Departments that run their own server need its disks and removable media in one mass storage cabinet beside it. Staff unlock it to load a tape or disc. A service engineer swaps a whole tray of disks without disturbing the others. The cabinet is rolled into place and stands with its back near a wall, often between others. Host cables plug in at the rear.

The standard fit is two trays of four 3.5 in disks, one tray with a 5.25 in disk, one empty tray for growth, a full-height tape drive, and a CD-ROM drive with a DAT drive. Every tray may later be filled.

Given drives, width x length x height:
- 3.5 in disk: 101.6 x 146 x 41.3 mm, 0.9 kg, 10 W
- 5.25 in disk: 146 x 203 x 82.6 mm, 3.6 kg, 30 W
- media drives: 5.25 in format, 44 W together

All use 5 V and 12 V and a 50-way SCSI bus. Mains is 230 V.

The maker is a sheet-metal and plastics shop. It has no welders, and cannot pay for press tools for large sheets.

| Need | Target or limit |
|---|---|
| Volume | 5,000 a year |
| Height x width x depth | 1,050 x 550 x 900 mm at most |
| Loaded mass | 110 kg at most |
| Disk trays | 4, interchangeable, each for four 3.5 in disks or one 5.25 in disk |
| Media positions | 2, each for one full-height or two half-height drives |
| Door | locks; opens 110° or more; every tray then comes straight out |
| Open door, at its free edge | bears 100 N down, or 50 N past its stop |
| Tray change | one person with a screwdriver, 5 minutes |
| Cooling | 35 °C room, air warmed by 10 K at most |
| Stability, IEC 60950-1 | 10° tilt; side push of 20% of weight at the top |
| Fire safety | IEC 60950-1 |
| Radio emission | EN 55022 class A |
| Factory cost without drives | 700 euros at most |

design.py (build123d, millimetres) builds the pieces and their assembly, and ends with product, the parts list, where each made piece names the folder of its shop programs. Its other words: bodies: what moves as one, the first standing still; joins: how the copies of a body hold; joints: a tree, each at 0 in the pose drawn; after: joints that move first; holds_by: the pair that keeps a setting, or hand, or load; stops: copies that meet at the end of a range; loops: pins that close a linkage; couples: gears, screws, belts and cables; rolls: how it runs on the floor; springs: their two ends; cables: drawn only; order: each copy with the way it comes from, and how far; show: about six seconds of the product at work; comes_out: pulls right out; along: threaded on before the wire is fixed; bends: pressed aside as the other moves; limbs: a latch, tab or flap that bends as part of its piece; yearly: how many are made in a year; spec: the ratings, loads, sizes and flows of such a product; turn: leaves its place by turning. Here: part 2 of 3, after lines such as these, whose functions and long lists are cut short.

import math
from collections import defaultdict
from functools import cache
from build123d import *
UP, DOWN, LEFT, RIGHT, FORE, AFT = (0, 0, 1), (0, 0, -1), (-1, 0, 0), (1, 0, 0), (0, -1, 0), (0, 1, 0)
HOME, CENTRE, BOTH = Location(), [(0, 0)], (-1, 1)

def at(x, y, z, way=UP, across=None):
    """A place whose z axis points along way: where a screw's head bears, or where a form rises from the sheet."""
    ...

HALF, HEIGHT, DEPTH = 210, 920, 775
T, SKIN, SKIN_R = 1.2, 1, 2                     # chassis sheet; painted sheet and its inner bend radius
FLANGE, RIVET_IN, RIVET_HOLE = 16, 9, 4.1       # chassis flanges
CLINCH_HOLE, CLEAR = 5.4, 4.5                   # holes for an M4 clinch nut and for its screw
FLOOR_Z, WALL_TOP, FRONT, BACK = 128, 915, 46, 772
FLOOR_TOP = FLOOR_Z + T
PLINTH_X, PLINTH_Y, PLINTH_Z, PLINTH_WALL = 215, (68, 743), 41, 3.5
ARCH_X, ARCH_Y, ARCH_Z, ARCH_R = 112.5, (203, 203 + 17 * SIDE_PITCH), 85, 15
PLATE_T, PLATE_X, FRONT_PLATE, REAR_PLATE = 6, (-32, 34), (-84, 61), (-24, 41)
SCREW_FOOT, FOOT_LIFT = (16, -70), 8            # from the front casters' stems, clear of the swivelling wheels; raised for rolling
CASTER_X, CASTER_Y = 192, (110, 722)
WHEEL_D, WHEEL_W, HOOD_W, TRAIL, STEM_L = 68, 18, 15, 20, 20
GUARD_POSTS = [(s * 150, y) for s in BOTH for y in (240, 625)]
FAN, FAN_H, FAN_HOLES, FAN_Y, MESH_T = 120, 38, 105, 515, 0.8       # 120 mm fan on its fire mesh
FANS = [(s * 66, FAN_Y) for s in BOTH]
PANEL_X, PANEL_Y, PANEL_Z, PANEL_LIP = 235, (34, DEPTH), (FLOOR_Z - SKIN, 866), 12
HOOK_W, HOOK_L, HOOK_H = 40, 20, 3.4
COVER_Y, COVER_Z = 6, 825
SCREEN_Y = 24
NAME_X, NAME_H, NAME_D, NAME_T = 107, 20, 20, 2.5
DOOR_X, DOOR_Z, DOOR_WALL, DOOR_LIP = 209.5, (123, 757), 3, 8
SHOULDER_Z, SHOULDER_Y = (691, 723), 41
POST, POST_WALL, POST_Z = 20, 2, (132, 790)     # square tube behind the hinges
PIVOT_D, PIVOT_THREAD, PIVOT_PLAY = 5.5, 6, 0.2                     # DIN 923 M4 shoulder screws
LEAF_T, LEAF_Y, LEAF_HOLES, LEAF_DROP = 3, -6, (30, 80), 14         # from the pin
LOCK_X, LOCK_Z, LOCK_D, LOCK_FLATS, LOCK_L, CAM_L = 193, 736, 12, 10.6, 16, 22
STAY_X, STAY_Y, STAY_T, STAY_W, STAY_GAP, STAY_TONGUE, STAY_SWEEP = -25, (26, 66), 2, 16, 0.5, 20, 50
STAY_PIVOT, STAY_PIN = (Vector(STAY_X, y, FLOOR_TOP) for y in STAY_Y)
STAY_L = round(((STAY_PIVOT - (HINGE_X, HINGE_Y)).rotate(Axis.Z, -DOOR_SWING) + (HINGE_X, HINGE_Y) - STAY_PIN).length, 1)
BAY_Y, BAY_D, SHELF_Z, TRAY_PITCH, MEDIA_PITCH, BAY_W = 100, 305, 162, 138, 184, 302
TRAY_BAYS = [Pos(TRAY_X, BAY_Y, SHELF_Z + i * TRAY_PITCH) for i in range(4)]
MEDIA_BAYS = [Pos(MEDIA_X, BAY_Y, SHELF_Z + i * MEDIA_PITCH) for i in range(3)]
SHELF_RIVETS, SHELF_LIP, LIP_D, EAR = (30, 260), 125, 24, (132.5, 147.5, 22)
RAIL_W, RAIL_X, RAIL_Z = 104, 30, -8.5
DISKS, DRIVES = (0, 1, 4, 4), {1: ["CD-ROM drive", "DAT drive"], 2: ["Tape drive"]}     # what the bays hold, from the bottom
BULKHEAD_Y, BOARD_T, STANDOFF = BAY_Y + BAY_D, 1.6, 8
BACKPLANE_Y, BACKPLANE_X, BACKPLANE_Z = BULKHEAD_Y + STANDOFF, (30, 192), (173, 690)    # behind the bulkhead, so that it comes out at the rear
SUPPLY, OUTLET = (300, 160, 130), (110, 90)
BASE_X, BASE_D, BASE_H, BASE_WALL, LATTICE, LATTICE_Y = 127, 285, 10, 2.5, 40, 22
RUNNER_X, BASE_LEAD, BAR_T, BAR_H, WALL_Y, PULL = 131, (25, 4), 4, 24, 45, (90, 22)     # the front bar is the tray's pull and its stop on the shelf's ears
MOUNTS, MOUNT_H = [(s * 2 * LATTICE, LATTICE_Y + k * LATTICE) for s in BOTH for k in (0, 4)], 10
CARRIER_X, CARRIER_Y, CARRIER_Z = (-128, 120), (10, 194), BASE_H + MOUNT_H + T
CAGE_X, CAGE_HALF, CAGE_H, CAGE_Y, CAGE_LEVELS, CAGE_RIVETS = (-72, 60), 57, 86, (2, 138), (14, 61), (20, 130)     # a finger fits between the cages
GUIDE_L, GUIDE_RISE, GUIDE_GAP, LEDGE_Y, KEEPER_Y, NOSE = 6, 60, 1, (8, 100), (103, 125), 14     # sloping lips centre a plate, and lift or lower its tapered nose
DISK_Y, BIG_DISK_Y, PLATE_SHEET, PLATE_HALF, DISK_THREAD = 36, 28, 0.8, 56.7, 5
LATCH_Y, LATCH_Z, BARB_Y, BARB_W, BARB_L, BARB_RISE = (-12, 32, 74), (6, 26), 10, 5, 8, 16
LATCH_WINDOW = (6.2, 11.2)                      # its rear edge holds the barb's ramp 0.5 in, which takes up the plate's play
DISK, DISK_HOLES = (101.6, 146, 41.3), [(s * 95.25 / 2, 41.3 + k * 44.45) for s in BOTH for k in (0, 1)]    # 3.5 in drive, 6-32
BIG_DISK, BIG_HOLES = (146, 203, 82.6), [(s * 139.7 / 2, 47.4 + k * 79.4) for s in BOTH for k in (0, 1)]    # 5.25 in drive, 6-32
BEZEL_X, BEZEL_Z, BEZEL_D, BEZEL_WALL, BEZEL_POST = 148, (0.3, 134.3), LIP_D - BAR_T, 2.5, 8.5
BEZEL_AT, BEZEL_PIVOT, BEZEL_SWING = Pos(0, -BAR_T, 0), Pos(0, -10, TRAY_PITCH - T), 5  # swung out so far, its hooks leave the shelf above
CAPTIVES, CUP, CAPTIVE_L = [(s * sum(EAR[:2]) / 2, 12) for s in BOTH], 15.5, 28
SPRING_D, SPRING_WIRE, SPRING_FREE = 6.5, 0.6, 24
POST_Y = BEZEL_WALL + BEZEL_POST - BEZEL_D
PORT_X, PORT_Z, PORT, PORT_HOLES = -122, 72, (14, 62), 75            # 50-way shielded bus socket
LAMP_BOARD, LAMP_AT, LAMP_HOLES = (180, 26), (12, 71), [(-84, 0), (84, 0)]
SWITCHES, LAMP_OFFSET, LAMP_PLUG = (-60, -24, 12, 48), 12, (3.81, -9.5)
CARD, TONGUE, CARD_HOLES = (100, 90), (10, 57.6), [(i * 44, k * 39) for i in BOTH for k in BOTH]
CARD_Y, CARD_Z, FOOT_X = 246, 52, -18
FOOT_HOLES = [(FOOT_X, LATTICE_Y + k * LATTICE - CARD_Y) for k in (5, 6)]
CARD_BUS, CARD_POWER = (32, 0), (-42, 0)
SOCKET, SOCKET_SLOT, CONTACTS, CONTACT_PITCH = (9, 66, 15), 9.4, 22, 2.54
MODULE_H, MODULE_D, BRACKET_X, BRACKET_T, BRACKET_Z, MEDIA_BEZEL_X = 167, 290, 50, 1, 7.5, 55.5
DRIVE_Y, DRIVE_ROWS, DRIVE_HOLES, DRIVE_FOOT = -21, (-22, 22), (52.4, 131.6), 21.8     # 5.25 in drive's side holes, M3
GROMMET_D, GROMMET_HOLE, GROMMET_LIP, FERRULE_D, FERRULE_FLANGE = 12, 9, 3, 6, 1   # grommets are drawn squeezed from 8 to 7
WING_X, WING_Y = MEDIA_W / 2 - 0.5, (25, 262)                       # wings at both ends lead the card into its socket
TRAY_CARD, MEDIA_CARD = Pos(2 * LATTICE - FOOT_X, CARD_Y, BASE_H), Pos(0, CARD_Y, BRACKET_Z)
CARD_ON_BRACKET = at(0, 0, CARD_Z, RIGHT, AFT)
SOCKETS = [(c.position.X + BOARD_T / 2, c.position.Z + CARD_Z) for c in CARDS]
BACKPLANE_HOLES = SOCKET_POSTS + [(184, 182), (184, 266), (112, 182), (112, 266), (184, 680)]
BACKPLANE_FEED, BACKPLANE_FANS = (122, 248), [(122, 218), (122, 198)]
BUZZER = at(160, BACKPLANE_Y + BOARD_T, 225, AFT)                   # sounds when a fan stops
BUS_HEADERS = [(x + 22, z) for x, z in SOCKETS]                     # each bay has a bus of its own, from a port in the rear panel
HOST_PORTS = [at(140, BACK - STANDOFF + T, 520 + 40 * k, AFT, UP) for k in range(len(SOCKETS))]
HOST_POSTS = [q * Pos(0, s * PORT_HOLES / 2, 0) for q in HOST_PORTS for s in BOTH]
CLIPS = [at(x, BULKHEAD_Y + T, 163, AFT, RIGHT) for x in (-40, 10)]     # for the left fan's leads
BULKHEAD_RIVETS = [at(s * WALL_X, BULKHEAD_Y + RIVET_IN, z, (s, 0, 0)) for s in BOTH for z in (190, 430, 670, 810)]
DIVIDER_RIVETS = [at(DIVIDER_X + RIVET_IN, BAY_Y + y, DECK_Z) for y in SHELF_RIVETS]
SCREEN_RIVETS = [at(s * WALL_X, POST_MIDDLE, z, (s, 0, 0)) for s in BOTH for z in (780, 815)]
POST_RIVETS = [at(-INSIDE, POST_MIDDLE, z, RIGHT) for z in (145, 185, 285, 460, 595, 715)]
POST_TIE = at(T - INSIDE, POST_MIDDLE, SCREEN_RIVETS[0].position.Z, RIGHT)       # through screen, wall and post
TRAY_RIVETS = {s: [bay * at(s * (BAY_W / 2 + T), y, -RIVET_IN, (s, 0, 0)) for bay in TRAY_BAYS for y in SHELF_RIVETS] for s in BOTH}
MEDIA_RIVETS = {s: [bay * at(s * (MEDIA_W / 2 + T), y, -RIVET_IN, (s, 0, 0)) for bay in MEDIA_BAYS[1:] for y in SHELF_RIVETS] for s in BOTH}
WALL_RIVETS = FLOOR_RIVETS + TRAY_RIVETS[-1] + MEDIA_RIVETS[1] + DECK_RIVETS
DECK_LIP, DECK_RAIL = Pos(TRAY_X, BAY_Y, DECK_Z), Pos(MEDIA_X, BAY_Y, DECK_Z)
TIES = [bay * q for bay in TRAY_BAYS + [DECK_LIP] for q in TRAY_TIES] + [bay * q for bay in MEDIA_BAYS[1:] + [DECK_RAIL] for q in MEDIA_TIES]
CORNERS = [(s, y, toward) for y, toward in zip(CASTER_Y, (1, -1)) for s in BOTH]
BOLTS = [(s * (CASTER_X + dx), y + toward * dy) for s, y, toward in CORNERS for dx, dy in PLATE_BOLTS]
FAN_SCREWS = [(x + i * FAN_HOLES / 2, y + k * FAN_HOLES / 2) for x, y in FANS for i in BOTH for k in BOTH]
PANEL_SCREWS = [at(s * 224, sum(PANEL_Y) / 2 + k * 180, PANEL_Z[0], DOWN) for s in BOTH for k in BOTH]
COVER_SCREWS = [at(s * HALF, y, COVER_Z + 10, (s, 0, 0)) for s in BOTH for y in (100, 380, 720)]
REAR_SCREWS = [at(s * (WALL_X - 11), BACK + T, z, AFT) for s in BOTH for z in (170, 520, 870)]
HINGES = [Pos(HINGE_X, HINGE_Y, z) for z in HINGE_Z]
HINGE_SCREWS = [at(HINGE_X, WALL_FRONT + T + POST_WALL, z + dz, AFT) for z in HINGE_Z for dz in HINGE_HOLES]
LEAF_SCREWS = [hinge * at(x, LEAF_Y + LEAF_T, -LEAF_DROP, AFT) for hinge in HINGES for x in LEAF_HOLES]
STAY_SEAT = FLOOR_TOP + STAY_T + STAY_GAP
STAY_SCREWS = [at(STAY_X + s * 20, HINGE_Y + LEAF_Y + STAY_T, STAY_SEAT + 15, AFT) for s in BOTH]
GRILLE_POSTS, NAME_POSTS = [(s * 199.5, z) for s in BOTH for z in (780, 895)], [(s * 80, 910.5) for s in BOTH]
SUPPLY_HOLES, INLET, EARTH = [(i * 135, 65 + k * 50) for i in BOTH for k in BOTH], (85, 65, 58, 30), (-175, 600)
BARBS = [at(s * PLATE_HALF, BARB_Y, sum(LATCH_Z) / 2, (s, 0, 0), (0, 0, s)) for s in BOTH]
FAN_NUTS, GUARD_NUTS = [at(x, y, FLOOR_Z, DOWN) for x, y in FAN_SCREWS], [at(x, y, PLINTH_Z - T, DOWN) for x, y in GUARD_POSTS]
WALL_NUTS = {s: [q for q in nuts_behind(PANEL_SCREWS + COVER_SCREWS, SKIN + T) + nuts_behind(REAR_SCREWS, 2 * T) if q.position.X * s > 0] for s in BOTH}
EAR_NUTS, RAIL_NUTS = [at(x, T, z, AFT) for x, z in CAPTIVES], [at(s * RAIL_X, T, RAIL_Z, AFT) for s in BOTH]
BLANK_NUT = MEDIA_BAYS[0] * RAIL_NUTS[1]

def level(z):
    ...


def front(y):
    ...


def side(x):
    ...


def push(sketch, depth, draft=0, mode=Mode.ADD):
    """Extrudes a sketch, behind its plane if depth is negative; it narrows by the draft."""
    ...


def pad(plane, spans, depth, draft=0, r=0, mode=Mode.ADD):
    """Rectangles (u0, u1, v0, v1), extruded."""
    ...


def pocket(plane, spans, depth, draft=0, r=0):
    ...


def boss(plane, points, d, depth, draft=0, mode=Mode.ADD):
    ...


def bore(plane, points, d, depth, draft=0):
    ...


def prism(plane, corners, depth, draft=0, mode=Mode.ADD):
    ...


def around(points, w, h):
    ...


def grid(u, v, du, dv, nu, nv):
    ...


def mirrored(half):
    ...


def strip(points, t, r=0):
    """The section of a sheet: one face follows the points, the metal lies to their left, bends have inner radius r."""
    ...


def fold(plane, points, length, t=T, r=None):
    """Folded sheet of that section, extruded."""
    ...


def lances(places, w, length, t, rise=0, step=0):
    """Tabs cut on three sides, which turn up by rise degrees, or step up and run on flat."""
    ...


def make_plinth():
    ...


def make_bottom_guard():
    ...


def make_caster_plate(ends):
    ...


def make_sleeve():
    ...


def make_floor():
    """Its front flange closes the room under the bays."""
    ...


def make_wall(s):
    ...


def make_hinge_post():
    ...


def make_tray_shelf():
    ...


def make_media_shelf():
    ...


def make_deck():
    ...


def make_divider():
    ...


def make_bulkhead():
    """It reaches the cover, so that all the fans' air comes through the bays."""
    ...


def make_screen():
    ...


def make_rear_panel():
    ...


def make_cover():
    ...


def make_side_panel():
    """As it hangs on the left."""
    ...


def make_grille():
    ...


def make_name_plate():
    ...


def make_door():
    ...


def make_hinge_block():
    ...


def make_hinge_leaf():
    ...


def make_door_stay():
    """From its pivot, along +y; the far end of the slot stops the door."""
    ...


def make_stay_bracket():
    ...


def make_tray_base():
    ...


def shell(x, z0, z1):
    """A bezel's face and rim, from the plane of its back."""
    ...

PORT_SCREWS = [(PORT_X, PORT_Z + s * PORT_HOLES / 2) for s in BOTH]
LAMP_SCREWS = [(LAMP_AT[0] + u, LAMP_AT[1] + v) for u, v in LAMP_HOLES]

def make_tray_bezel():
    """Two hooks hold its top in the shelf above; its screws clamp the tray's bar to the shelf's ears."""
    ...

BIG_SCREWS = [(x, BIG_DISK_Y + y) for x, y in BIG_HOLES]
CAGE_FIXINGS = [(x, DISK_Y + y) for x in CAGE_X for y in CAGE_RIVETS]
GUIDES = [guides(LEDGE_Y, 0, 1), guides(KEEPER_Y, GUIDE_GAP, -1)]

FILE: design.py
@cache
def make_carrier():
    (x0, x1), (y0, y1), z = CARRIER_X, CARRIER_Y, CARRIER_Z
    with BuildPart() as p:
        fold(side(x0), [(y1, z - 8), (y1, z), (y0, z), (y0, z - 8)], x1 - x0)
        pocket(level(z), [(-PULL[0] / 2, PULL[0] / 2, y0, y0 + PULL[1])], -8)   # room for fingers behind the tray's bar
        bore(level(z), MOUNTS, CLEAR, -T)
        bore(level(z), CAGE_FIXINGS + BIG_SCREWS, RIVET_HOLE, -T)
    return p.part

@cache
def make_disk_cage():
    """A plate runs along the ledges and under the keepers."""
    x = CAGE_HALF + T
    with BuildPart() as p:
        fold(front(CAGE_Y[1]), [(-x, CAGE_H), (-x, 0), (x, 0), (x, CAGE_H)], CAGE_Y[1] - CAGE_Y[0])
        bore(level(0), [(0, y) for y in CAGE_RIVETS], RIVET_HOLE, T)
        pocket(side(-x), around([(sum(LATCH_WINDOW) / 2, z + sum(LATCH_Z) / 2) for z in CAGE_LEVELS], LATCH_WINDOW[1] - LATCH_WINDOW[0], BARB_W + 0.6), 2 * x)
        for places, length in GUIDES:
            lances(places, length, GUIDE_L, T, rise=GUIDE_RISE)
    return p.part


@cache
def make_drive_plate():
    """Its two latches are drawn free."""
    x, t, (tip, root, heel) = PLATE_HALF, PLATE_SHEET, LATCH_Y
    waist = x - 5 * t
    half = [(x, 0), (x, root - NOSE), (waist, root - 2), (waist, heel + 2), (x, heel + 2), (x, DISK[1] - NOSE), (waist, DISK[1])]
    with BuildPart() as p:
        prism(level(0), mirrored(half), t)
        fold(front(heel), [(-x, LATCH_Z[1]), (-x, 0), (x, 0), (x, LATCH_Z[1])], heel - root, t, 4 * t)
        for s in BOTH:
            pad(side(s * x), [(tip, root, *LATCH_Z)], -s * t)
        bore(level(0), DISK_HOLES, 4, t)
        lances(BARBS, BARB_W, BARB_L, t, rise=BARB_RISE)
    return p.part


@cache
def make_card_bracket():
    with BuildPart() as p:
        fold(front(CARD[0] / 2), [(FOOT_X - 8, 0), (T - STANDOFF, 0), (T - STANDOFF, CARD_Z + CARD[1] / 2 + 2)], CARD[0])
        bore(level(0), FOOT_HOLES, RIVET_HOLE, T)
        bore(side(-STANDOFF), [(y, CARD_Z + z) for y, z in CARD_HOLES], 4.2, T)
    return p.part


@cache
def make_converter_card():
    with BuildPart() as p:
        pad(level(0), around(CENTRE, *CARD) + around([((CARD[0] + TONGUE[0]) / 2, 0)], *TONGUE), BOARD_T)
        fillet([e for e in p.edges().filter_by(Axis.Z) if e.center().X < CARD[0] / 2 + 1], 1)
        chamfer(p.edges().filter_by(Axis.Z).group_by(Axis.X)[-1], 1)
        bore(level(0), CARD_HOLES, 3.2, BOARD_T)
    return p.part


@cache
def make_lamp_board():
    with BuildPart() as p:
        pad(level(0), around(CENTRE, *LAMP_BOARD), BOARD_T, r=1)
        bore(level(0), LAMP_HOLES, 3.2, BOARD_T)
    return p.part


def make_backplane():
    with BuildPart() as p:
        pad(level(0), [(*BACKPLANE_X, *BACKPLANE_Z)], BOARD_T, r=1)
        bore(level(0), BACKPLANE_HOLES, 3.2, BOARD_T)
    return p.part


# Media modules

GROMMETS = [(x, DRIVE_Y + y) for x in DRIVE_ROWS for y in DRIVE_HOLES]
MEDIA_LUGS = [(RAIL_X, RAIL_Z), (-RAIL_X, MODULE_H - RAIL_Z)]


@cache
def make_media_bracket():
    x, z, t, (y0, y1) = BRACKET_X, BRACKET_Z, BRACKET_T, WING_Y
    with BuildPart() as p:
        fold(front(y1 - 4), [(x, 0), (x, z), (-x, z), (-x, 0)], y1 - y0 - 8, t)
        wings = [(WING_X, 3), (WING_X, y0 - 12), (x - 2 * t, y0), (x - 2 * t, y1), (WING_X, y1), (WING_X, MODULE_D - 10), (x, MODULE_D)]
        prism(level(z - t), mirrored(wings), t)
        fold(side(RAIL_X - 10), [(10, z), (-t, z), (-t, RAIL_Z - 6.5)], 20, t)
        bore(front(0), MEDIA_LUGS[:1], CLEAR, t)
        bore(level(z), GROMMETS, GROMMET_HOLE, -t)
        bore(level(z), [(u, CARD_Y + v) for u, v in FOOT_HOLES], RIVET_HOLE, -t)
    return p.part


@cache
def make_media_bezel(blank):
    with BuildPart() as p:
        shell(MEDIA_BEZEL_X, 0, MODULE_H)
        fillet(p.faces().sort_by(Axis.Y)[0].edges(), 1.5)
        pad(front(0), [(RAIL_X - 8, RAIL_X + 8, RAIL_Z - 6.5, 1), (-RAIL_X - 8, 8 - RAIL_X, MODULE_H - 1, MODULE_H - RAIL_Z + 6.5)], BEZEL_WALL)
        bore(front(0), MEDIA_LUGS, CLEAR, BEZEL_WALL)
        openings = around(grid(0, MODULE_H / 2, 42, 10, 2, 14), 38, 4.5) if blank else around([(-1, MODULE_H / 2)], BIG_DISK[2] + 6, BIG_DISK[0] + 3)
        pocket(front(-BEZEL_D), openings, -BEZEL_WALL, 3)
    return p.part


# Bought parts

@cache
def make_screw(d, length, head, high):
    with BuildPart() as p:
        boss(level(0), CENTRE, head, high)
        fillet(p.edges().sort_by(Axis.Z)[-1], high / 2)
        boss(level(0), CENTRE, d, -length)
        pocket(level(high), around(CENTRE, d, d / 5) + around(CENTRE, d / 5, d), -high / 2)
    return p.part


@cache
def make_bolt():
    with BuildPart() as p:
        boss(level(0), CENTRE, 10, 6)
        boss(level(0), CENTRE, 6, -50)
        with BuildSketch(level(6)):
            RegularPolygon(2.5, 6, major_radius=False)
        extrude(amount=-3.3, mode=Mode.SUBTRACT)
    return p.part

def countersink(z, mode):
    """The cone of an ISO 10642 M3 head, from its top."""
    with Locations((0, 0, z)):
        Cone(1.5, 3.36, 1.86, align=(Align.CENTER, Align.CENTER, Align.MAX), mode=mode)


@cache
def make_drive_screw():
    with BuildPart() as p:
        boss(level(0), CENTRE, 3, -12)
        countersink(0, Mode.ADD)
        with BuildSketch():
            RegularPolygon(1, 6, major_radius=False)
        extrude(amount=-1.3, mode=Mode.SUBTRACT)
    return p.part


@cache
def make_ferrule():
    with BuildPart() as p:
        add(make_round(3.2, (10, 0, FERRULE_FLANGE), (FERRULE_D, -7, 0)))
        countersink(FERRULE_FLANGE, Mode.SUBTRACT)
    return p.part

@cache
def make_rivet(grip):
    with BuildPart() as p:
        with BuildSketch(Plane.XZ):
            Polygon((0, -grip - 2.4), (2, -grip - 1.8), (3.5, -grip), (2, -grip), (2, 0), (3.5, 0), (2, 1.8), (0, 2.4), align=None)
        revolve(axis=Axis.Z)
    return p.part


@cache
def make_round(inner, *steps):
    """A turned part of steps (diameter, from, to) with a bore."""
    with BuildPart() as p:
        for d, z0, z1 in steps:
            boss(level(z0), CENTRE, d, z1 - z0)
        if inner:
            bore(level(-50), CENTRE, inner, 100)
    return p.part


@cache
def make_nut(d, flats, high):
    with BuildPart() as p:
        with BuildSketch():
            RegularPolygon(flats / 2, 6, major_radius=False)
            Circle(d / 2, mode=Mode.SUBTRACT)
        extrude(amount=high)
    return p.part


@cache
def make_stem_nut():
    with BuildPart() as p:
        add(make_nut(10, 16, 8.4))
        add(make_round(10, (15, 8.4, 11.4)))
    return p.part


def make_shoulder_screw(shoulder):
    """From the face that its shoulder bears on."""
    with BuildPart() as p:
        add(make_round(0, (4, -PIVOT_THREAD, 0), (PIVOT_D, 0, shoulder), (8.5, shoulder, shoulder + 2.4)))
        pocket(level(shoulder + 2.4), around(CENTRE, 10, 1.2), -1.2)
    return p.part


def make_ring_terminal():
    with BuildPart() as p:
        add(make_round(4.3, (8, 0, 0.8)))
        pad(level(0), [(-2, 2, 3, 16)], 0.8)
        boss(front(8), [(0, 2.4)], 4.4, -8)
        bore(front(8), [(0, 2.4)], 3, -8)
    return p.part


def make_cable_clip():
    with BuildPart() as p:
        pad(level(0), around(CENTRE, 16, 16), 1.5, r=2)
        pad(level(0), around(CENTRE, 6, 14), 8)
        pocket(side(-3), [(-5.5, 5.5, 1.5, 6.5)], 6)
    return p.part


@cache
def make_mount():
    with BuildPart() as p:
        add(make_round(0, (15, 0, MOUNT_H), (4, -6, 0)))
        bore(level(MOUNT_H), CENTRE, 4, -6)
    return p.part


CLIP_Z = 1.2 - LIP_D


@cache
def make_captive_screw():
    with BuildPart() as p:
        add(make_round(0, (11, 0, 5), (4, CLIP_Z + 0.65, 0), (3.2, CLIP_Z, CLIP_Z + 0.65), (4, -CAPTIVE_L, CLIP_Z)))
        pocket(level(5), around(CENTRE, 12, 1.2), -2)
    return p.part


@cache
def make_clip():
    with BuildPart() as p:
        add(make_round(3.2, (7, 0, 0.6)))
        pocket(level(0), [(0, 4, -1.35, 1.35)], 0.6)
    return p.part


@cache
def make_fingers(count, gap):
    """Clips over a bezel's rim, from its outer rear edge; the fingers are drawn free, 0.8 into the steel across the gap."""
    pitch, t = 20, 0.15
    with BuildPart() as p:
        push(side(-count * pitch / 2) * strip([(-18, gap - 0.6), (-14, gap + 0.6), (-5, -0.1), (0, 0), (0, -BEZEL_WALL), (-8, -BEZEL_WALL - 0.1)], t), count * pitch)
        pocket(level(-1), around(grid(0, -12, pitch, 0, count - 1, 1), 4, 14), gap + 3)
    return p.part


@cache
def make_screw_foot():
    with BuildPart() as p:
        add(make_round(0, (30, 0, 6), (10, 6, 96)))
        add(Pos(0, 0, 6) * make_nut(10, 17, 8))
    return p.part


@cache
def make_caster_stem():
    top = ARCH_Z - PLATE_T
    with BuildPart() as p:
        add(make_round(0, (10, top, top + STEM_L), (8, top - 24, top), (10, top - 27, top - 24)))
        add(Pos(0, 0, top - 5) * make_nut(8, 17, 5))
    return p.part


@cache
def make_caster_hood(braked):
    r, top, play = WHEEL_D / 2, ARCH_Z - PLATE_T - 5, 0.2 * braked      # the rear ones sit tight on their stems
    axle = Pos(0, -TRAIL, r)
    with BuildPart() as p:
        boss(side(-HOOD_W / 2), [(-TRAIL, r)], WHEEL_D - 3, HOOD_W)
        pocket(level(0), around([(0, -TRAIL)], HOOD_W, WHEEL_D), 13)
        pad(level(r), [(-HOOD_W / 2, HOOD_W / 2, -TRAIL, 10)], top - r)
        pocket(side(-HOOD_W), [(-TRAIL, -10, WHEEL_D - 1.5, top)], 2 * HOOD_W)
        boss(level(WHEEL_D + 1), CENTRE, 21, top - WHEEL_D - 1)
        if braked:
            with Locations(axle * Rot(22, 0, 0).inverse()):
                with Locations((0, -r - 1, 0)):
                    Cylinder(6.5, HOOD_W, rotation=(0, 90, 0))
            with Locations(*[axle * Rot(-a, 0, 0) * Pos(0, -r, 0) for a in (37, 46, 55)]):
                Cylinder(3.2, HOOD_W, rotation=(0, 90, 0))
        add(make_round(0, (8 + play, top - 19, top), (10 + play, top - 22.2, top - 18.9)), mode=Mode.SUBTRACT)
        bore(side(-HOOD_W), [(-TRAIL, r)], 8.2, 2 * HOOD_W)
    return p.part


@cache
def make_caster_wheels():
    axle, gap = [(-TRAIL, WHEEL_D / 2)], HOOD_W / 2 + 0.3
    with BuildPart() as p:
        for s in BOTH:
            boss(side(s * gap), axle, WHEEL_D, s * WHEEL_W)
        fillet(p.edges().filter_by(GeomType.CIRCLE), 1.5)
        boss(side(-gap), axle, 8, 2 * gap)
    return p.part


def make_lock_body():
    with BuildPart() as p:
        boss(level(0), CENTRE, LOCK_D, -LOCK_L)
        pocket(level(0), [(s * LOCK_FLATS / 2, s * LOCK_D, -LOCK_D, LOCK_D) for s in BOTH], -LOCK_L)
        boss(level(0), CENTRE, 15, 4, 8)
        add(make_round(0, (7.1, -LOCK_L, 4), (9.1, 2, 4)), mode=Mode.SUBTRACT)
    return p.part


def make_lock_plug():
    with BuildPart() as p:
        add(make_round(0, (9, 2.05, 4.5), (7, -LOCK_L - 0.1, 2.05)))
        pad(level(-LOCK_L - 0.1), around(CENTRE, 5, 5), -2)
        pocket(level(4.5), around(CENTRE, 1.4, 5.5), -10)
        bore(level(-LOCK_L - 2.1), CENTRE, 3, 8)
    return p.part


def make_lock_cam():
    with BuildPart() as p:
        pad(level(-LOCK_L - 0.1), [(-6, CAM_L, -6, 6)], -2, r=4)
        pocket(level(-LOCK_L - 0.1), around(CENTRE, 5, 5), -2)
    return p.part


@cache
def make_fan():
    with BuildPart() as p:
        pad(level(0), around(CENTRE, FAN, FAN), FAN_H, r=6)
        bore(level(0), CENTRE, FAN - 5, FAN_H)
        bore(level(0), grid(0, 0, FAN_HOLES, FAN_HOLES, 2, 2), 4.4, FAN_H)
        boss(level(0), CENTRE, 48, FAN_H - 2)
        pad(level(0), around(CENTRE, FAN - 2, 6) + around(CENTRE, 6, FAN - 2), 4)
    return p.part


@cache
def make_fan_mesh():
    with BuildPart() as p:
        pad(level(0), around(CENTRE, FAN, FAN), MESH_T, r=6)
        pocket(level(0), around(grid(0, 0, 16, 16, 6, 6), 14, 14), MESH_T)
        bore(level(0), grid(0, 0, FAN_HOLES, FAN_HOLES, 2, 2), CLEAR, MESH_T)
    return p.part


def make_supply():
    """From the middle of its lower rear edge."""
    w, d, h = SUPPLY
    with BuildPart() as p:
        pad(level(0), [(-w / 2, w / 2, -d, 0)], h, r=2)
        bore(front(0), SUPPLY_HOLES, 4, 10)
        pad(front(0), around([INLET[:2]], *INLET[2:]), -4, r=2)
        pocket(front(4), around([(INLET[0] + 12, INLET[1])], 24.5, 16.5), 17, r=3)      # IEC 60320 C14 inlet
        pad(front(4), around([(INLET[0] - 17, INLET[1])], 12, 18), -3, r=1)             # mains switch
        pad(side(-w / 2), around([(EARTH[1] + 40 - BACK, 40)], 8, 8), -3)               # earth terminal
        pad(front(-d), around([OUTLET], 40, 16), 10)                                    # 48 V outlet
    return p.part


@cache
def make_disk(size, holes):
    w, d, h = size
    with BuildPart() as p:
        pad(level(0), [(-w / 2, w / 2, 0, d)], h - 4, r=2)
        pad(level(h - 4), [(4 - w / 2, w / 2 - 4, 4, d - 4)], 4, r=w / 4)
        pocket(front(0), [(8 - w / 2, w / 2 - 8, 3, 12)], -6)
        bore(level(0), holes, 3.5, DISK_THREAD)
    return p.part


@cache
def make_media_drive(w, slot):
    """Upright, from the front of the row of its fixing holes; slot is the mouth for its cartridge or disc."""
    h, x = BIG_DISK[0], -DRIVE_FOOT
    with BuildPart() as p:
        pad(front(0), [(x, x + w, 0, h)], -BIG_DISK[1])
        pocket(front(0), around([(x + w / 2 - 4, h / 2)], *slot), -4, r=1)
        pad(front(0), around([(x + w - 6, 18)], 5, 14), 2, r=1)
        pocket(front(BIG_DISK[1]), [(-5, 5, 10, h - 10)], 6)
        for z, depth in ((0, 6), (h, -6)):
            bore(level(z), [(0, y) for y in DRIVE_HOLES], 3, depth)
    return p.part


@cache
def make_socket():
    with BuildPart() as p:
        pad(level(0), around(CENTRE, *SOCKET[:2]), SOCKET[2])
        pocket(level(SOCKET[2]), around(CENTRE, BOARD_T + 0.3, TONGUE[1] + 0.4), -SOCKET_SLOT)
        chamfer(p.faces().sort_by(Axis.Z)[-1].inner_wires()[0].edges(), 1)
    return p.part


@cache
def make_port():
    with BuildPart() as p:
        pad(level(0), around(CENTRE, PORT[0], PORT_HOLES + 8), -BOARD_T, r=2)
        pad(level(-10), around(CENTRE, *PORT), 23, r=2)
        pocket(level(13), around(CENTRE, PORT[0] - 4, PORT[1] - 4), -8, r=1)
        bore(level(0), [(0, s * PORT_HOLES / 2) for s in BOTH], 3.2, -BOARD_T)
    return p.part


@cache
def make_terminator():
    with BuildPart() as p:
        pad(level(13), around(CENTRE, PORT[0] + 2, PORT[1] + 4), 20, r=2)
        pad(level(13), around(CENTRE, PORT[0] - 3.95, PORT[1] - 3.95), -7, r=1)
    return p.part


# Where each copy stands, in the order of assembly

PLACES, JOINS = defaultdict(list), []


def put(piece, places=(HOME,), way=None, travel=30, base=HOME, join=None):
    """Steps that put copies of a piece; a fastener comes along its own axis. join: (piece, kind) ties each to that piece's latest copy."""
    steps = defaultdict(list)
    for place in places:
        PLACES[piece].append(base * place)
        steps[way or tuple(round(v) for v in Plane(base * place).z_dir)].append(last(piece))
        if join:
            JOINS.append([last(piece), last(join[0]), join[1]])
    return [{"put": names, "from": list(w), "travel": travel} for w, names in steps.items()]


def last(piece):
    return f"{piece}-{len(PLACES[piece])}"


def group(name, steps, way, travel):
    return [{"group": name, "steps": steps}, {"put": ["@" + name], "from": list(way), "travel": travel}]


def unit(steps):
    """The parts of one bought unit go in together."""
    return [{**steps[0], "put": copies(steps)}]


def copies(steps):
    return [name for s in steps for name in (copies(s["steps"]) if "steps" in s else s["put"]) if name[0] != "@"]


def card(base, name, fixing):
    """A converter card on its bracket."""
    steps = put("Card bracket", base=base) + put("Standoff", [at(-STANDOFF, y, CARD_Z + z, RIGHT) for y, z in CARD_HOLES], LEFT, base=base, join=("Card bracket", "press"))
    steps += put("Converter card", [CARD_ON_BRACKET], base=base) + put("Board screw", [at(BOARD_T, y, CARD_Z + z, RIGHT) for y, z in CARD_HOLES], base=base)
    return group(name, steps, UP, 100) + put(fixing, [at(x, y, T) for x, y in FOOT_HOLES], base=base)


def tray(i, disks):
    """A tray with four small disks, one large disk or none. The carrier is screwed down before small disks go in."""
    bay, name = TRAY_BAYS[i], f"tray {i + 1}"
    steps = put("Tray base", base=bay) + put("Insert", [at(x, y, BASE_H) for x, y in MOUNTS] if disks else [], base=bay, join=("Tray base", "press"))
    steps += card(bay * TRAY_CARD, name + " bracket", "Tapping screw")
    if disks:
        steps += put("Shock mount", [at(x, y, BASE_H) for x, y in MOUNTS], base=bay)
        load, sleds = put("Carrier", base=bay), []
        if disks == 1:
            load += put("Large disk", [Pos(0, BIG_DISK_Y, CARRIER_Z)], base=bay) + put("Disk screw", [at(x, y, CARRIER_Z - T, DOWN) for x, y in BIG_SCREWS], base=bay)
        for u in CAGE_X if disks == 4 else ():
            cage = bay * Pos(u, DISK_Y, CARRIER_Z)
            load += put("Disk cage", base=cage) + put("Rivet", [at(0, y, T) for y in CAGE_RIVETS], base=cage)
            for z in CAGE_LEVELS:
                slot = cage * Pos(0, 0, z)
                disk = put("Drive plate", base=slot, join=("Disk cage", "snap")) + put("Small disk", [Pos(0, 0, PLATE_SHEET)], base=slot)
                disk += put("Disk screw", [at(x, y, 0, DOWN) for x, y in DISK_HOLES], base=slot)
                sleds += group(last("Small disk").lower(), disk, FORE, 190)
        steps += group(name + " carrier", load, UP, 120) + put("Mount screw", [at(x, y, CARRIER_Z) for x, y in MOUNTS], travel=120, base=bay) + sleds
    return group(name, steps, FORE, 420)


def bezel(i, disks):
    """It is hooked in at the top and swung home."""
    base, name = TRAY_BAYS[i] * BEZEL_AT, f"bezel {i + 1}"
    steps = put("Tray bezel", base=base) + put("Finger strip", [Pos(0, 0, BEZEL_Z[1])], AFT, base=base, join=("Tray bezel", "clamp"))
    steps += put("Side finger strip", [at(s * BEZEL_X, 0, PORT_Z, (s, 0, 0), (0, 0, -s)) for s in BOTH], AFT, base=base, join=("Tray bezel", "clamp"))
    steps += put("Bus port", [at(PORT_X, POST_Y, PORT_Z, FORE, RIGHT)], AFT, base=base)
    steps += put("Lamp board", [at(LAMP_AT[0], POST_Y + BOARD_T, LAMP_AT[1], FORE, RIGHT)] if disks else [], AFT, base=base)
    steps += put("Small tapping screw", [at(x, POST_Y + BOARD_T, z, AFT) for x, z in PORT_SCREWS + LAMP_SCREWS * bool(disks)], base=base)
    steps += put("Screw spring", [at(x, CUP - BEZEL_D, z, FORE) for x, z in CAPTIVES], base=base)
    steps += put("Captive screw", [at(x, -BEZEL_D, z, FORE) for x, z in CAPTIVES], base=base)
    steps += put("Retaining clip", [at(x, -BEZEL_D - CLIP_Z, z, FORE, DOWN) for x, z in CAPTIVES], UP, 10, base)
    steps += put("Terminator", [at(PORT_X, POST_Y, PORT_Z, FORE, RIGHT)], base=base, join=("Bus port", "press"))
    swing = {"at": list((TRAY_BAYS[i] * BEZEL_PIVOT).position), "axis": LEFT, "angle": BEZEL_SWING}
    return [{"group": name, "steps": steps}, {"put": ["@" + name], "turn": swing, "path": [[0, -120, 0]]}]


def module(i, drives):
    """Drives that hang in grommets between two brackets."""
    bay, name, rows = MEDIA_BAYS[i], f"module {i}", DRIVE_ROWS[:len(drives)]
    over = Pos(0, 0, MODULE_H) * Rot(0, 180, 0)
    seats = [[Pos(x, DRIVE_Y + y, 0) * turn * at(0, 0, BRACKET_Z - BRACKET_T - GROMMET_LIP, DOWN) for x in rows for y in DRIVE_HOLES] for turn in (HOME, over)]
    steps = put("Media bracket", base=bay) + put("Grommet", seats[0], travel=12, base=bay) + card(bay * MEDIA_CARD, name + " bracket", "Short rivet")
    for drive, x in zip(drives, rows):
        steps += put(drive, [Pos(x, DRIVE_Y, BRACKET_Z + GROMMET_LIP)], base=bay)
    steps += group(name + " top", put("Media bracket", [over], base=bay) + put("Grommet", seats[1], travel=12, base=bay), UP, 30)
    steps += put("Ferrule", sum(seats, []), base=bay) + put("Drive screw", [q * Pos(0, 0, FERRULE_FLANGE) for q in sum(seats, [])], base=bay)
    return group(name, steps, FORE, 420) + media_front("Media bezel", bay * Pos(0, -BRACKET_T, 0))


def media_front(piece, base):
    return put(piece, way=FORE, travel=110, base=base) + put("Screw", [at(x, -BEZEL_WALL, z, FORE) for x, z in MEDIA_LUGS], base=base)


def caster(s, y, toward):
    """A caster on its plate; the plates are turned over to suit their corner."""
    end, x, flipped = "Front" if toward > 0 else "Rear", s * CASTER_X, s * toward < 0
    steps = put(end + " caster plate", [at(x, y, ARCH_Z - PLATE_T * (not flipped), DOWN if flipped else UP, (s, 0, 0))])
    steps += unit([step for part in ("stem", "hood", "wheels") for step in put(f"{end} caster {part}", [Pos(x, y, 0)], DOWN)])
    if end == "Front":
        steps += put("Screw foot", [at(x + s * SCREW_FOOT[0], y + SCREW_FOOT[1], FOOT_LIFT)], DOWN)
    else:                                       # the rear casters do not swivel
        JOINS.append([last("Rear caster hood"), last("Rear caster stem"), "press"])
    return group(last(end + " caster plate").lower(), steps + put("Stem nut", [at(x, y, ARCH_Z, UP, RIGHT)]), DOWN, 70)


def nutted(piece, nuts, way, travel=30, base=HOME):
    """A sheet that takes its clinch nuts before it goes in."""
    steps = put(piece, base=base) + put("Clinch nut", nuts, travel=5, base=base, join=(piece, "press"))
    return group(last(piece).lower(), steps, way, travel)


LOCK = at(LOCK_X, SHOULDER_Y, LOCK_Z, FORE, RIGHT)
ORDER = put("Floor") + put("Earth stud", [at(*EARTH, FLOOR_Z)], DOWN, join=("Floor", "press")) + put("Clinch nut", FAN_NUTS + [BLANK_NUT], join=("Floor", "press"))
ORDER += group("plinth", put("Plinth") + nutted("Bottom guard", GUARD_NUTS, DOWN) + put("Screw", [at(x, y, PLINTH_Z + PLINTH_WALL) for x, y in GUARD_POSTS], travel=100), DOWN, 30)
ORDER += put("Sleeve", [Pos(x, y, ARCH_Z) for x, y in BOLTS], DOWN, 90)
for corner in CORNERS:
    ORDER += caster(*corner)
ORDER += put("Plinth bolt", [at(x, y, FLOOR_TOP) for x, y in BOLTS], travel=55)
# The bays are riveted up on the bench, each rivet from the open face of the divider
BAYS = put("Divider") + [step for bay in TRAY_BAYS for step in nutted("Tray shelf", EAR_NUTS, LEFT, 30, bay)] + put("Rivet", TRAY_RIVETS[1], travel=200)
BAYS += [step for bay in MEDIA_BAYS[1:] for step in nutted("Media shelf", RAIL_NUTS, RIGHT, 30, bay)] + put("Rivet", MEDIA_RIVETS[-1], travel=200)
ORDER += group("bays", BAYS + nutted("Deck", [DECK_RAIL * q for q in RAIL_NUTS], UP) + put("Rivet", DIVIDER_RIVETS, travel=200), UP, 60)
ORDER += nutted("Left wall", WALL_NUTS[-1], LEFT) + nutted("Right wall", WALL_NUTS[1], RIGHT) + put("Rivet", WALL_RIVETS, travel=200)
ORDER += group("bulkhead", put("Bulkhead") + put("Standoff", [at(x, BULKHEAD_Y, z, AFT) for x, z in BACKPLANE_HOLES], FORE, join=("Bulkhead", "press")), UP, 800)

ORDER += put("Rivet", BULKHEAD_RIVETS + TIES, travel=200) + put("Cable clip", CLIPS, join=("Bulkhead", "glue"))
ORDER += group("backplane", put("Backplane", [at(0, BACKPLANE_Y + BOARD_T, 0, FORE, RIGHT)])
               + put("Card socket", [at(x, BACKPLANE_Y, z, FORE, RIGHT) for x, z in SOCKETS], join=("Backplane", "solder"))
               + put("Buzzer", [BUZZER], join=("Backplane", "solder")), AFT, 100)
ORDER += put("Board screw", [at(x, BACKPLANE_Y + BOARD_T, z, AFT) for x, z in BACKPLANE_HOLES], travel=200)
ORDER += put("Screen", way=FORE, travel=80) + put("Rivet", SCREEN_RIVETS[1:])

ORDER += put("Hinge post", way=LEFT) + put("Post rivet", POST_RIVETS) + put("Tie rivet", [POST_TIE])
ORDER += put("Fan mesh", [Pos(x, y, FLOOR_TOP) for x, y in FANS], travel=800) + put("Fan", [Pos(x, y, FLOOR_TOP + MESH_T) for x, y in FANS], travel=800)
ORDER += put("Fan screw", [at(x, y, FLOOR_TOP + MESH_T + FAN_H) for x, y in FAN_SCREWS], travel=60)
ORDER += put("Ring terminal", [Pos(*EARTH, FLOOR_TOP)]) + put("Lock washer", [at(*EARTH, FLOOR_TOP + 0.8)]) + put("Nut", [at(*EARTH, FLOOR_TOP + 1.7)])
ORDER += put("Power supply", [Pos(0, BACK, FLOOR_TOP)], AFT, 180)
REAR = put("Rear panel") + put("Standoff", [q * at(0, 0, STANDOFF, DOWN) for q in HOST_POSTS], AFT, join=("Rear panel", "press"))
REAR += put("Bus port", HOST_PORTS, FORE) + put("Board screw", [q * at(0, 0, -BOARD_T, DOWN) for q in HOST_POSTS])
ORDER += group("rear panel", REAR, AFT, 30) + put("Screw", REAR_SCREWS + [at(x, BACK + T, FLOOR_TOP + z, AFT) for x, z in SUPPLY_HOLES])
ORDER += put("Grille", way=FORE) + put("Name plate", way=FORE) + put("Long tapping screw", [at(x, SCREEN_Y + T, z, AFT) for x, z in GRILLE_POSTS + NAME_POSTS])
ORDER += [{"put": copies(put("Cover")), "path": [[0, NAME_D - COVER_Y + 1, 0], [0, 0, 200]]}] + put("Screw", COVER_SCREWS)
TRAYS, BEZELS = ([build(i, disks) for i, disks in enumerate(DISKS)] for build in (tray, bezel))
ORDER += sum(TRAYS + BEZELS, []) + module(1, DRIVES[1]) + module(2, DRIVES[2]) + media_front("Blank bezel", MEDIA_BAYS[0])
STAY = put("Stay bracket") + put("Door stay", [Pos(STAY_PIVOT)], DOWN) + put("Stay screw", [at(STAY_X, STAY_Y[0], STAY_SEAT, DOWN)])
STAY += put("Nut", [at(STAY_X, STAY_Y[0], STAY_SEAT + STAY_T)])
DOOR = put("Door") + put("Hinge leaf", HINGES, AFT, 50) + group("stay", STAY, AFT, 50) + put("Long tapping screw", LEAF_SCREWS + STAY_SCREWS, travel=40)
DOOR += unit([*put("Lock body", [LOCK]), *put("Lock plug", [LOCK])]) + put("Lock nut", [at(LOCK_X, SHOULDER_Y + DOOR_WALL, LOCK_Z, AFT, UP)])
ORDER += [{"group": "door", "steps": DOOR + put("Lock cam", [LOCK], AFT) + put("Board screw", [LOCK * at(0, 0, -LOCK_L - 2.1, DOWN)])},
          {"put": ["@door"], "path": [[-8, 0, 0], [0, -STAY_L - 40, 0]]}]
CAM = ["Lock plug-1", "Lock cam-1", last("Board screw")]
ORDER += put("Hinge block", HINGES, LEFT) + put("Hinge screw", HINGE_SCREWS, travel=35) + put("Hinge pin", HINGES, travel=15)
ORDER += [{"put": copies(put("Stay screw", [at(*STAY_PIN)])), "path": [[0, 0, 10], [40, -8, 0], [0, 0, -120]]}] + put("Nut", [at(STAY_X, STAY_Y[1], FLOOR_Z, DOWN)], travel=60)
for s, place in ((-1, HOME), (1, Pos(0, sum(PANEL_Y), 0) * Rot(0, 0, 180))):       # hung on its hooks, then swung in
    swing = {"at": [s * (HALF + HOOK_H), 0, PANEL_Z[1] - SKIN], "axis": [0, -s, 0], "angle": 4}
    ORDER += [{"put": put("Side panel", [place])[0]["put"], "turn": swing, "path": [[0, 0, 13], [s * 40, 0, 0]]}]
ORDER += put("Screw", PANEL_SCREWS)


# Wiring

BIGHT, BIGHT_Y, HOST_LEAD = 80, 14, 490         # slack with which the tray bezels and the rear panel come off far enough to unplug them


def cable(body, d, colour, *stops, base=HOME, end=None):
    """Each stop is a place that points the way the cable runs there; the last may lie on another body, end."""
    bodies = [body] * (len(stops) - 1) + [end or body]
    return {"d": d, "finish": colour + " plastic", "through": [[b, list((base * q).position), list(Plane(base * q).z_dir)] for b, q in zip(bodies, stops)]}


def chain(body, d, colour, lead, plugs, way, base, via=()):
    """A harness that follows the lead to the first plug and loops on from plug to plug, through via; way points into their sockets."""
    mouth = Pos(Vector(way) * -7)
    starts = [lead] + [[at(*p, -Vector(way)), mouth * at(*p, -Vector(way)), *via] for p in plugs]
    return [cable(body, d, colour, *start, mouth * at(*p, way), at(*p, way), base=base) for start, p in zip(starts, plugs)]


def card_plug(card_at, socket, high):
    return card_at * CARD_ON_BRACKET * Pos(*socket, BOARD_T + high)


def tray_wiring(i, disks):
    bay, body, over, (low, high) = TRAY_BAYS[i], f"tray {i + 1}", TRAY_PITCH - 7, (CARRIER_Z + z + 8 for z in CAGE_LEVELS)
    (left, right), face = CAGE_X, f"bezel {i + 1}"
    sockets = {0: [], 1: [(0, BIG_DISK_Y + 6, CARRIER_Z + 8)], 4: [(x, DISK_Y + 6, z) for x, z in ((right, high), (right, low), (left, low), (left, high))]}[disks]
    lead = lambda socket, x: [card_plug(TRAY_CARD, socket, 6), at(135, CARD_Y + socket[0] - 2, 95), at(x, CARRIER_Y[1], over, FORE), at(x, 40, over, FORE)]
    wires = chain(body, 4, "red", lead(CARD_POWER, 100), [(x + 32, y, z) for x, y, z in sockets], AFT, bay)
    bus = [(x + 5, y, z) for x, y, z in sockets]
    wires += chain(body, 6, "grey", lead(CARD_BUS, 70), bus, AFT, bay)
    tail = [at(*bus[-1], FORE), at(bus[-1][0] + BIGHT / 2, BIGHT_Y, high + 8, UP)] if disks else lead(CARD_BUS, 70)[:3]
    wires += [cable(body, 6, "grey", *tail, at(PORT_X + 30, BIGHT_Y, over - 12, LEFT), BEZEL_AT * at(PORT_X, POST_Y + 10, PORT_Z, FORE), base=bay, end=face)]
    for x, (u, y, z) in zip(SWITCHES, sockets[::-1]):
        plug = BEZEL_AT * at(LAMP_AT[0] + x + LAMP_PLUG[0], POST_Y + 6, LAMP_AT[1] + LAMP_PLUG[1], FORE)
        bight = at((u - 28 + plug.position.X) / 2 + BIGHT, BIGHT_Y, (z + plug.position.Z) / 2, DOWN if z == high else UP)
        wires += [cable(body, 2.5, "black", at(u - 28, y, z, FORE), bight, plug, base=bay, end=face)]
    return wires


def module_wiring(i, drives):
    """The bus ends in the last drive, whose own terminator is switched on."""
    rear, rows = DRIVE_Y + BIG_DISK[1] - 6, DRIVE_ROWS[len(drives) - 1::-1]
    gap = [at(0, rear + 13, 28, LEFT)]          # midway between the drives and the card bracket's cut edge
    power = [card_plug(MEDIA_CARD, CARD_POWER, 6), at(32, CARD_Y - 35, 40, DOWN)] + gap * (len(drives) == 1)
    bus = [card_plug(MEDIA_CARD, CARD_BUS, 6), at(25, CARD_Y, 125, FORE)]
    return (chain("frame", 4, "red", power, [(x, rear, 28) for x in rows], FORE, MEDIA_BAYS[i], gap)
            + chain("frame", 6, "grey", bus, [(x, rear, 125) for x in rows], FORE, MEDIA_BAYS[i]))


CABLES = [c for i, disks in enumerate(DISKS) for c in tray_wiring(i, disks)] + [c for i, drives in DRIVES.items() for c in module_wiring(i, drives)]
BEHIND = BACKPLANE_Y + BOARD_T + 4
for port, (x, z) in zip(HOST_PORTS, sorted(BUS_HEADERS, key=lambda p: p[1])):
    header, socket = at(x, BEHIND, z, AFT), port * Pos(0, 0, -10)
    span = socket.position - header.position
    sag = Vector(DOWN) * math.sqrt(HOST_LEAD ** 2 - span.length ** 2) / 2
    CABLES += [cable("frame", 6, "grey", header, at(*(header.position + span / 2 + sag), span), socket)]
for s, colour in zip(BOTH, ("black", "red")):
    CABLES += [cable("frame", 3, colour, at(OUTLET[0] + 8 * s, BACK - SUPPLY[1] - 10, FLOOR_TOP + OUTLET[1], FORE), at(BACKPLANE_FEED[0] + 2.75 * s, BEHIND, BACKPLANE_FEED[1], FORE))]
    for (x, y), (u, z), clips in zip(FANS, BACKPLANE_FANS, (CLIPS, [])):
        start, bight = at(x + 2 * s, y - FAN / 2, FLOOR_TOP + FAN_H - 4, FORE), at(u - 12, BEHIND + 20 + s, z, RIGHT)
        CABLES += [cable("frame", 1.5, colour, start, *[q * at(0, s, 4, RIGHT) for q in clips], bight, at(u + 1.3 * s, BEHIND, z, FORE))]
CABLES += [cable("frame", 3, "green", at(-SUPPLY[0] / 2 - 3, EARTH[1] + 40, FLOOR_TOP + 40, LEFT), *[at(EARTH[0], EARTH[1] + y, FLOOR_TOP + 2.4, FORE) for y in (20, 8)])]     # earth wire

if __name__ == "__main__":
    m3, m4, tapping = (5.6, 2.4), (8, 3.1), (6.6, 2.9)      # pan heads
    assembly = Compound(children=[
        Location() * make_plinth(),  # Plinth-1
        Location() * make_bottom_guard(),  # Bottom guard-1
        Location() * make_floor(),  # Floor-1
        Location() * make_wall(-1),  # Left wall-1
        Location() * make_wall(1),  # Right wall-1
        Location() * make_deck(),  # Deck-1
        Location() * make_divider(),  # Divider-1
        Location() * make_bulkhead(),  # Bulkhead-1
        Location() * make_screen(),  # Screen-1
        Location() * make_rear_panel(),  # Rear panel-1
        Location() * make_cover(),  # Cover-1
        Location() * make_grille(),  # Grille-1
        Location() * make_name_plate(),  # Name plate-1
        Location() * make_door(),  # Door-1
        Location() * make_hinge_post(),  # Hinge post-1
        Location() * make_stay_bracket(),  # Stay bracket-1
        Pos(STAY_PIVOT) * make_door_stay(),  # Door stay-1
        LOCK * make_lock_body(),  # Lock body-1
        LOCK * make_lock_plug(),  # Lock plug-1
        LOCK * make_lock_cam(),  # Lock cam-1
        *[p * make_side_panel() for p in PLACES["Side panel"]],  # Side panel
        *[p * make_caster_plate(FRONT_PLATE) for p in PLACES["Front caster plate"]],  # Front caster plate
        *[p * make_caster_plate(REAR_PLATE) for p in PLACES["Rear caster plate"]],  # Rear caster plate
        *[p * make_sleeve() for p in PLACES["Sleeve"]],  # Sleeve
        *[p * make_hinge_block() for p in PLACES["Hinge block"]],  # Hinge block
        *[p * make_hinge_leaf() for p in PLACES["Hinge leaf"]],  # Hinge leaf
        *[p * make_tray_shelf() for p in PLACES["Tray shelf"]],  # Tray shelf
        *[p * make_media_shelf() for p in PLACES["Media shelf"]],  # Media shelf
        *[p * make_tray_base() for p in PLACES["Tray base"]],  # Tray base
        *[p * make_tray_bezel() for p in PLACES["Tray bezel"]],  # Tray bezel
        *[p * make_carrier() for p in PLACES["Carrier"]],  # Carrier
        *[p * make_disk_cage() for p in PLACES["Disk cage"]],  # Disk cage
        *[p * make_drive_plate() for p in PLACES["Drive plate"]],  # Drive plate
        *[p * make_card_bracket() for p in PLACES["Card bracket"]],  # Card bracket
        *[p * make_media_bracket() for p in PLACES["Media bracket"]],  # Media bracket
        *[p * make_media_bezel(False) for p in PLACES["Media bezel"]],  # Media bezel
        *[p * make_media_bezel(True) for p in PLACES["Blank bezel"]],  # Blank bezel
        *[p * make_converter_card() for p in PLACES["Converter card"]],  # Converter card
        *[p * make_lamp_board() for p in PLACES["Lamp board"]],  # Lamp board
        *[p * make_backplane() for p in PLACES["Backplane"]],  # Backplane
        *[p * make_caster_stem() for p in PLACES["Front caster stem"]],  # Front caster stem
        *[p * make_caster_hood(True) for p in PLACES["Front caster hood"]],  # Front caster hood
        *[p * make_caster_wheels() for p in PLACES["Front caster wheels"]],  # Front caster wheels
        *[p * make_caster_stem() for p in PLACES["Rear caster stem"]],  # Rear caster stem
        *[p * make_caster_hood(False) for p in PLACES["Rear caster hood"]],  # Rear caster hood
        *[p * make_caster_wheels() for p in PLACES["Rear caster wheels"]],  # Rear caster wheels
        *[p * make_screw_foot() for p in PLACES["Screw foot"]],  # Screw foot
        *[p * make_supply() for p in PLACES["Power supply"]],  # Power supply
        *[p * make_fan() for p in PLACES["Fan"]],  # Fan
        *[p * make_fan_mesh() for p in PLACES["Fan mesh"]],  # Fan mesh
        *[p * make_disk(DISK, tuple(DISK_HOLES)) for p in PLACES["Small disk"]],  # Small disk
        *[p * make_disk(BIG_DISK, tuple(BIG_HOLES)) for p in PLACES["Large disk"]],  # Large disk
        *[p * make_media_drive(BIG_DISK[2], (28, 108)) for p in PLACES["Tape drive"]],  # Tape drive
        *[p * make_media_drive(DISK[2], (10, 128)) for p in PLACES["CD-ROM drive"]],  # CD-ROM drive
        *[p * make_media_drive(DISK[2], (12, 76)) for p in PLACES["DAT drive"]],  # DAT drive
        *[p * make_socket() for p in PLACES["Card socket"]],  # Card socket
        *[p * make_port() for p in PLACES["Bus port"]],  # Bus port
        *[p * make_terminator() for p in PLACES["Terminator"]],  # Terminator
        *[p * make_fingers(12, TRAY_PITCH - T - BEZEL_Z[1]) for p in PLACES["Finger strip"]],  # Finger strip
        *[p * make_fingers(4, BAY_W / 2 - BEZEL_X) for p in PLACES["Side finger strip"]],  # Side finger strip
        *[p * make_mount() for p in PLACES["Shock mount"]],  # Shock mount
        *[p * make_round(FERRULE_D, (GROMMET_D, -3, 0), (GROMMET_HOLE, -4, -3), (GROMMET_D, -7, -4)) for p in PLACES["Grommet"]],  # Grommet
        *[p * make_ferrule() for p in PLACES["Ferrule"]],  # Ferrule
        *[p * make_captive_screw() for p in PLACES["Captive screw"]],  # Captive screw
        *[p * make_round(SPRING_D - 2 * SPRING_WIRE, (SPRING_D, 0, CUP)) for p in PLACES["Screw spring"]],  # Screw spring
        *[p * make_clip() for p in PLACES["Retaining clip"]],  # Retaining clip

        *[p * make_shoulder_screw(LEAF_T + 1) for p in PLACES["Hinge pin"]],  # Hinge pin
        *[p * make_shoulder_screw(STAY_T + STAY_GAP) for p in PLACES["Stay screw"]],  # Stay screw
        *[p * make_nut(LOCK_D, 18, 6) for p in PLACES["Lock nut"]],  # Lock nut
        *[p * make_round(0, (4, 0, 10)) for p in PLACES["Earth stud"]],  # Earth stud
        *[p * make_nut(4, 7, 3.2) for p in PLACES["Nut"]],  # Nut
        *[p * make_ring_terminal() for p in PLACES["Ring terminal"]],  # Ring terminal
        *[p * make_round(4.3, (8, 0, 0.9)) for p in PLACES["Lock washer"]],  # Lock washer
        *[p * make_cable_clip() for p in PLACES["Cable clip"]],  # Cable clip
        *[p * make_round(2, (14, 0, 8)) for p in PLACES["Buzzer"]],  # Buzzer

        *[p * make_stem_nut() for p in PLACES["Stem nut"]],  # Stem nut
        *[p * make_round(4, (7.9, 0, 2), (CLINCH_HOLE, -0.9, 0)) for p in PLACES["Clinch nut"]],  # Clinch nut
        *[p * make_round(3, (4.2, 0, STANDOFF)) for p in PLACES["Standoff"]],  # Standoff
        *[p * make_round(4, (5, -6, 0)) for p in PLACES["Insert"]],  # Insert
        *[p * make_rivet(2 * T) for p in PLACES["Rivet"]],  # Rivet
        *[p * make_rivet(T + BRACKET_T) for p in PLACES["Short rivet"]],  # Short rivet
        *[p * make_rivet(T + POST_WALL) for p in PLACES["Post rivet"]],  # Post rivet
        *[p * make_rivet(2 * T + POST_WALL) for p in PLACES["Tie rivet"]],  # Tie rivet
        *[p * make_bolt() for p in PLACES["Plinth bolt"]],  # Plinth bolt
        *[p * make_screw(4, 8, *m4) for p in PLACES["Screw"]],  # Screw
        *[p * make_screw(4, 12, *m4) for p in PLACES["Hinge screw"]],  # Hinge screw
        *[p * make_screw(4, 6, *m4) for p in PLACES["Mount screw"]],  # Mount screw
        *[p * make_screw(4, 45, *m4) for p in PLACES["Fan screw"]],  # Fan screw
        *[p * make_screw(3, 6, *m3) for p in PLACES["Board screw"]],  # Board screw
        *[p * make_drive_screw() for p in PLACES["Drive screw"]],  # Drive screw
        *[p * make_screw(3.5, 4.8, 6.8, 2.4) for p in PLACES["Disk screw"]],  # Disk screw
        *[p * make_screw(3.5, 9.5, *tapping) for p in PLACES["Tapping screw"]],  # Tapping screw
        *[p * make_screw(3.5, 13, *tapping) for p in PLACES["Long tapping screw"]],  # Long tapping screw
        *[p * make_screw(2.9, 9.5, 5.5, 2.4) for p in PLACES["Small tapping screw"]],  # Small tapping screw
    ])


def made(names, material, finish, **more):
    return {name: {"folder": name.lower().replace(" ", "_"), "material": material, "finish": finish, **more} for name in names}


def thread(male, d, pitch, start, end):
    return {"male": male, "d": d, "pitch": pitch, "from": list(start), "to": list(end)}


def bought(name, finish, material, grams, threads=(), **more):
    return {"bought": name, "finish": finish, "material": material, "grams": grams, "threads": list(threads), **more}


def media_drive(name, grams):
    h = BIG_DISK[0]
    return bought(name, "dark grey plastic", "steel", grams, [thread(False, 3, 0.5, (0, y, a), (0, y, b)) for y in DRIVE_HOLES for a, b in ((0, 6), (h, h - 6))])


def disk_drive(name, grams, holes):
    return bought(name, "aluminium", "aluminium", grams, [thread(False, 3.5, 0.794, (x, y, 0), (x, y, DISK_THREAD)) for x, y in holes])
